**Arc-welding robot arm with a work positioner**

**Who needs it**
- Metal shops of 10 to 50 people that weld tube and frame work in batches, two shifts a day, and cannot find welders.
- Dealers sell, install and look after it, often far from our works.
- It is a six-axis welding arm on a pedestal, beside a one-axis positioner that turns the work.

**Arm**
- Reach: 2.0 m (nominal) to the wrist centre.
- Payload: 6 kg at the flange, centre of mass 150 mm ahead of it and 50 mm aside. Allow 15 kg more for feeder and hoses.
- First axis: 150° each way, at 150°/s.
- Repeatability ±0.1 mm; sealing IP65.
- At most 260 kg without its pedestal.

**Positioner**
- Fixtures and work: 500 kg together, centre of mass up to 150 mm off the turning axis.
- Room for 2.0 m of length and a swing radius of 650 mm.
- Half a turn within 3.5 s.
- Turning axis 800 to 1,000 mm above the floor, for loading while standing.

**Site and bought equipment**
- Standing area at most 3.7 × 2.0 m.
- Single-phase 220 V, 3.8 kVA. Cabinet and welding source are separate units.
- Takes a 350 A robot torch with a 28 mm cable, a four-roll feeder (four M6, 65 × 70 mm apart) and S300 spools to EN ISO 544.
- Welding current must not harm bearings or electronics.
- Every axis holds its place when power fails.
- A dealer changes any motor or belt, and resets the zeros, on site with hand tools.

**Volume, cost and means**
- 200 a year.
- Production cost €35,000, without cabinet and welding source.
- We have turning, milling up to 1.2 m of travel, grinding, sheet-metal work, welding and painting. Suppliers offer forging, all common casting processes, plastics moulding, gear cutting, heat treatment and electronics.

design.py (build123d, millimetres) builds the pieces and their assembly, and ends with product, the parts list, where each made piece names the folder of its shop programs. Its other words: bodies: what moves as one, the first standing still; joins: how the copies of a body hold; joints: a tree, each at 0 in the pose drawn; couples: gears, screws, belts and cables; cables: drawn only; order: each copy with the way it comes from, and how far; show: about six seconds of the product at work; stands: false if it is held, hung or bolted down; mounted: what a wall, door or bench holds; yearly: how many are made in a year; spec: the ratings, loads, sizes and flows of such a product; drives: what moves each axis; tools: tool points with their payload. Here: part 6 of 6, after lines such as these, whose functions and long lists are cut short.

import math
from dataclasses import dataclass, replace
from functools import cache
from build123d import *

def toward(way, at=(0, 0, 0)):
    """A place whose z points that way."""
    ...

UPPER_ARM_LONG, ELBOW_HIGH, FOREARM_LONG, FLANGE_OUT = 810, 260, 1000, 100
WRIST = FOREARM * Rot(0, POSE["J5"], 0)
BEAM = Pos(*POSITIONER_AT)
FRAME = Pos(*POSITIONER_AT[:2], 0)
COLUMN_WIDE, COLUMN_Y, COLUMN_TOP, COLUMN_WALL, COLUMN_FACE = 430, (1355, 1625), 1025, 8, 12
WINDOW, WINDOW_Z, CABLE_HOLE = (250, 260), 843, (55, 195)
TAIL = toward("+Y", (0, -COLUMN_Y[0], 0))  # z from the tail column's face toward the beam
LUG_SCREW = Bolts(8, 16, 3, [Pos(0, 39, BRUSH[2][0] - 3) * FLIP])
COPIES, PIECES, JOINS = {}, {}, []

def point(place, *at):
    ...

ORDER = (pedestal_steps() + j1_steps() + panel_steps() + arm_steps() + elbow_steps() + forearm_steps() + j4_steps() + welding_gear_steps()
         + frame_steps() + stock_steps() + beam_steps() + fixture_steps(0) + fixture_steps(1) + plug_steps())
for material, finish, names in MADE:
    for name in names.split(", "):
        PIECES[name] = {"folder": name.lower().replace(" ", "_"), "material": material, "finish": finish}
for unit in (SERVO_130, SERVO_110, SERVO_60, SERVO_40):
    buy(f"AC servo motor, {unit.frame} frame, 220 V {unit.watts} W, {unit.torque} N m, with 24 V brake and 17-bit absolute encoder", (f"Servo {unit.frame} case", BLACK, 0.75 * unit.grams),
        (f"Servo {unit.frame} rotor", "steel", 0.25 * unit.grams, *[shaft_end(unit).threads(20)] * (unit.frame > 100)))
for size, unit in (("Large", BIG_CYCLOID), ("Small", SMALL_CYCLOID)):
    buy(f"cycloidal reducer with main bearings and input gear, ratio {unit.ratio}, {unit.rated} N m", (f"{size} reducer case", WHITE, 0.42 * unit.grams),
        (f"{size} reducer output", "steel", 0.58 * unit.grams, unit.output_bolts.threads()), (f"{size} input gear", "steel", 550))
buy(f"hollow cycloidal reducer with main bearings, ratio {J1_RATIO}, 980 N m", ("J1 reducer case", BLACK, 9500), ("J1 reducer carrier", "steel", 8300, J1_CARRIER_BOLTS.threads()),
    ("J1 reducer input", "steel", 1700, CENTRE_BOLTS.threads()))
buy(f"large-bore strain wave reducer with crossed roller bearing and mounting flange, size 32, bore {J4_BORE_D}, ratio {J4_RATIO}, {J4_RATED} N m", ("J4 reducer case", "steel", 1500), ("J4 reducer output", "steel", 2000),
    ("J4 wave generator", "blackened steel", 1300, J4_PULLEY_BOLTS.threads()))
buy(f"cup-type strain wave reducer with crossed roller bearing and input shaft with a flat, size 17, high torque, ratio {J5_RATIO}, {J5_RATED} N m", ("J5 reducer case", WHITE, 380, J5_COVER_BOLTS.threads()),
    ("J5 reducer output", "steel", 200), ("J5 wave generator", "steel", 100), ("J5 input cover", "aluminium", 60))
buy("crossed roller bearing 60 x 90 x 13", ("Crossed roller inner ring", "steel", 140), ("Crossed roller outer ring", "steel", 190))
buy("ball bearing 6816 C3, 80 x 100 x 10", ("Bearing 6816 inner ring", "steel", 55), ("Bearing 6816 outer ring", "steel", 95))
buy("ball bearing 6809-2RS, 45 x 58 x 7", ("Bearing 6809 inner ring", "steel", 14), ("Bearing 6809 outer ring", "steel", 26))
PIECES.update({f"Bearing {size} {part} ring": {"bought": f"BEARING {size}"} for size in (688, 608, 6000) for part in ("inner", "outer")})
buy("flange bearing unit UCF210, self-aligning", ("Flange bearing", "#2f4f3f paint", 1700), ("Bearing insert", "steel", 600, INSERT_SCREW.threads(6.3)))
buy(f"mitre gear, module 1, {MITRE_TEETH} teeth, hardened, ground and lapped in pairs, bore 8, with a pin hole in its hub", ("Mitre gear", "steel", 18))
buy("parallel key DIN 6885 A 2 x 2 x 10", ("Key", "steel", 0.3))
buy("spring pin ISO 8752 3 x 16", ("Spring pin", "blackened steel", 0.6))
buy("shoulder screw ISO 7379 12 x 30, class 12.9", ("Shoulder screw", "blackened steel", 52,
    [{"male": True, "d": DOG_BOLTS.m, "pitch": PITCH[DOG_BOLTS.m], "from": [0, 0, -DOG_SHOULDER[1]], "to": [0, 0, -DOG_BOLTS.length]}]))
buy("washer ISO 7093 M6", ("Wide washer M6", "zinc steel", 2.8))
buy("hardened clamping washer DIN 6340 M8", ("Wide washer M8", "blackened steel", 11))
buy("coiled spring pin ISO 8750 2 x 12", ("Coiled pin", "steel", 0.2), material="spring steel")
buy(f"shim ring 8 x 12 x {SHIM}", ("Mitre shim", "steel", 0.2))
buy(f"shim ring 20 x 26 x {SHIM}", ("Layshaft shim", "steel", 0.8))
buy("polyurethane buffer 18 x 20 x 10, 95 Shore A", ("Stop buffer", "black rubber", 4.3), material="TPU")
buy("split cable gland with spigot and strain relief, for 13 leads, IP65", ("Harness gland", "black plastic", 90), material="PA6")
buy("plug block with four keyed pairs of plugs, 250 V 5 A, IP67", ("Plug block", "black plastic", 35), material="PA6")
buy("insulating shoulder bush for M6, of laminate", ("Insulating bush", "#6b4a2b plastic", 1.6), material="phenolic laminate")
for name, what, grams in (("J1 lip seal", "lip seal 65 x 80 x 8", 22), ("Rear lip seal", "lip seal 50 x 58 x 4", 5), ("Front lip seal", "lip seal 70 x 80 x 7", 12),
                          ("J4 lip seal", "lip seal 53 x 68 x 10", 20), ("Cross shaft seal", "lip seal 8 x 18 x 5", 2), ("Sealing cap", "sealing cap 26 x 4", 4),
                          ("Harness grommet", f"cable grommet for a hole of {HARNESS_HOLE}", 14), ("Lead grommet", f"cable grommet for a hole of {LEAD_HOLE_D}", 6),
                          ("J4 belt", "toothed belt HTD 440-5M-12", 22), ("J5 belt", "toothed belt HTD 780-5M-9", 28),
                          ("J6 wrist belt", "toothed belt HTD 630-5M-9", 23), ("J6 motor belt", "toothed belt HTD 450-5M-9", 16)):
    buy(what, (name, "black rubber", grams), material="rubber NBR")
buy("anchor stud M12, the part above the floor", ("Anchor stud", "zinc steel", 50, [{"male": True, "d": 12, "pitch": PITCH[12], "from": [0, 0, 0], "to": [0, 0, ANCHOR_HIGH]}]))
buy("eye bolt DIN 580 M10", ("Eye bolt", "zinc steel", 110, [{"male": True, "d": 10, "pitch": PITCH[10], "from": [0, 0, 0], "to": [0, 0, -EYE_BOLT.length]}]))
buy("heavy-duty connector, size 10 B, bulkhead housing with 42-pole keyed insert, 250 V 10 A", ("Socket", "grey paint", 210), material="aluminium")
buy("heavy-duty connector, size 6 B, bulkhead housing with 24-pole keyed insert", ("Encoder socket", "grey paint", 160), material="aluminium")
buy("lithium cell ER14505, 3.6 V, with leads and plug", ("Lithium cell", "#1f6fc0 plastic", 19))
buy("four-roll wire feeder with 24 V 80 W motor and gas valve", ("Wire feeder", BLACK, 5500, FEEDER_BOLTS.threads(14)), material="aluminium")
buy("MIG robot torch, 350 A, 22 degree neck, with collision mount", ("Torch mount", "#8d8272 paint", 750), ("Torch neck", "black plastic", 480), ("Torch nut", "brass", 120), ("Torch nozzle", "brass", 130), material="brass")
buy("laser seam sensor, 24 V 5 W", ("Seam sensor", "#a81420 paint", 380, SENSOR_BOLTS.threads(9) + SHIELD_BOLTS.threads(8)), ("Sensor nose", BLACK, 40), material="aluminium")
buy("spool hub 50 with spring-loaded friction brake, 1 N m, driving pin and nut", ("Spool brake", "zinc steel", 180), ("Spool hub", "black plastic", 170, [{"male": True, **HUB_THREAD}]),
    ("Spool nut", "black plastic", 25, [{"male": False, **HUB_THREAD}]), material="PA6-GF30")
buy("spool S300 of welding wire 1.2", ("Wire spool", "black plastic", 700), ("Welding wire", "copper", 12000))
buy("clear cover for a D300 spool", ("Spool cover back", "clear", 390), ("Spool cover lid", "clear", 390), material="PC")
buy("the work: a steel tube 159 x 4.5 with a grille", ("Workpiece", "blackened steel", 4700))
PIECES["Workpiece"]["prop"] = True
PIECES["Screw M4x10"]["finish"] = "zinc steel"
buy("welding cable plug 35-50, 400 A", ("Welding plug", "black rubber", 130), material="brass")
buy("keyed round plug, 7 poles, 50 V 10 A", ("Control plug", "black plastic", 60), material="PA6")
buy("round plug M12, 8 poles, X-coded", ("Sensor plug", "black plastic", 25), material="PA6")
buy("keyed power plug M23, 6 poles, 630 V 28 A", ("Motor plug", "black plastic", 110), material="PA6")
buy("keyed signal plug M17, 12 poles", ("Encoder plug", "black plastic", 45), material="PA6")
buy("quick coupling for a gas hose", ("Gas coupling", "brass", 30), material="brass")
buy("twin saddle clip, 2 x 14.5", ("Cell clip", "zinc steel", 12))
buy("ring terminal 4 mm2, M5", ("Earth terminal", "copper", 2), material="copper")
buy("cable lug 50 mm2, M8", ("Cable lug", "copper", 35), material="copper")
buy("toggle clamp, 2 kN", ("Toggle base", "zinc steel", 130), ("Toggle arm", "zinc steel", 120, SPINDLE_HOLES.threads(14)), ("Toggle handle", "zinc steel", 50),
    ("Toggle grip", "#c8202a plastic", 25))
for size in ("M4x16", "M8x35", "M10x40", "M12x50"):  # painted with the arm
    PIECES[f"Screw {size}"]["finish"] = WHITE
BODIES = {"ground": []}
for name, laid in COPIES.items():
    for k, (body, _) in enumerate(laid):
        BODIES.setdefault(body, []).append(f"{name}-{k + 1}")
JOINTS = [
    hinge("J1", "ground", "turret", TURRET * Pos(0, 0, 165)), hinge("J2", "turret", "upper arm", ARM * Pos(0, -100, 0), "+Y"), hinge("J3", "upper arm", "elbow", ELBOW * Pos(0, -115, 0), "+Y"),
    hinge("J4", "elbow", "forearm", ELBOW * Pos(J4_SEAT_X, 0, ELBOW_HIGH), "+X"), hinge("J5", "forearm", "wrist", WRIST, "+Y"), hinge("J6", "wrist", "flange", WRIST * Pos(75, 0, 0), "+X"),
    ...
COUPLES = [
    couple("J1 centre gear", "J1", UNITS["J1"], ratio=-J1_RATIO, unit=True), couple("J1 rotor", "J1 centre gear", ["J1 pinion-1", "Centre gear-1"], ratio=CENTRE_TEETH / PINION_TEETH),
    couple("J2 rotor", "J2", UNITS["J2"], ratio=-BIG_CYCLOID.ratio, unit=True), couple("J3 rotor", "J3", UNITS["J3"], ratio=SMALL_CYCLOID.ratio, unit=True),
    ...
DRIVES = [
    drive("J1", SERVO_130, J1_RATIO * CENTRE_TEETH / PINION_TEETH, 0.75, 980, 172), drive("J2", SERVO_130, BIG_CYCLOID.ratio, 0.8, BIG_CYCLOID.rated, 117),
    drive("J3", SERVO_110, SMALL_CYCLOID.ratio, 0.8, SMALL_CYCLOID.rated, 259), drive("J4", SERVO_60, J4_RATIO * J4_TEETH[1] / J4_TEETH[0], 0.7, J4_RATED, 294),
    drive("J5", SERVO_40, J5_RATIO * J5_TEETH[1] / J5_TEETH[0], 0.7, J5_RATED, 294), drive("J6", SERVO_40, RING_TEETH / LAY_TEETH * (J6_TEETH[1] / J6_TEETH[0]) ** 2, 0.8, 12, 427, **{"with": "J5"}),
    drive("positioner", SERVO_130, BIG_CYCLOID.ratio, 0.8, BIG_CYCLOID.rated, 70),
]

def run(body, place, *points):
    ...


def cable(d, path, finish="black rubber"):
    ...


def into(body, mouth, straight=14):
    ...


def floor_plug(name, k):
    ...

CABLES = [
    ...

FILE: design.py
    cable(16, into("ground", BEAM * TAIL * LUG_SCREW.seats[0] * toward("+X", (46, 0, 4)), 50)[::-1]
          + run("ground", FRAME, (152, -1412, 790), (135, -1450, 620), (40, -1480, 380), (0, -1560, 225), (0, -COLUMN_Y[1] - 15, CABLE_HOLE[1] - 5), (0, -1715, 120), (-20, -1790, 20), (-200, -1950, 8), (-420, -1970, 12))
          + floor_plug("Welding plug", 1)),
]

product = {
    "name": "Six-axis arc-welding robot, 2.0 m reach, with positioner",
    "yearly": 200,
    "pieces": PIECES,
    "bodies": BODIES,
    "joins": JOINS,
    "joints": JOINTS,
    "couples": COUPLES,
    "drives": DRIVES,
    "tools": [{"on": "Tool flange-1", "at": point(WRIST, FLANGE_OUT, 0, 0), "payload_kg": 6}, {"on": "Beam-1", "at": point(BEAM, 0, 0, 0), "payload_kg": 500}],
    "cables": CABLES,
    "order": ORDER,
    "stands": False,
    "mounted": ["Floor plate-1", *(f"Anchor stud-{k + 1}" for k in range(len(COPIES["Anchor stud"])))],
    "show": [
        {"move": {"J1": 40, "J2": -22, "J3": 15, "J4": 10, "J5": -15, "J6": 150, "positioner": 70}, "seconds": 1.4},
        {"move": {"J1": 67.4, "J2": -27, "J3": 36.5, "J4": 23.4, "J5": -32.7, "J6": 0}, "seconds": 1},
        {"move": {"J1": 70.1, "J2": -20.7, "J3": 40, "J4": 24, "J5": -42.9}, "seconds": 0.6},
        {"move": {"J1": 78.1, "J2": -23.8, "J3": 42, "J4": 17, "J5": -43.6, "spool": 300}, "seconds": 1.8, "steady": True},
        {"move": {"J1": 67.4, "J2": -27, "J3": 25, "J4": 23.4, "J5": -32.7}, "seconds": 0.6},
        {"move": {"J1": 0, "J2": 0, "J3": 0, "J4": 0, "J5": 0, "J6": -90}, "seconds": 1.2},
        {"move": {"J6": 0, "positioner": -120}, "seconds": 1.2},
    ],
    "spec": {"grams": 1009000, "volts": 220, "watts": 3800, "ip": 65},  # the arm's 230 kg, and an estimate for pedestal (95), positioner (659) and welding gear (25); IP65 is the arm's alone
}
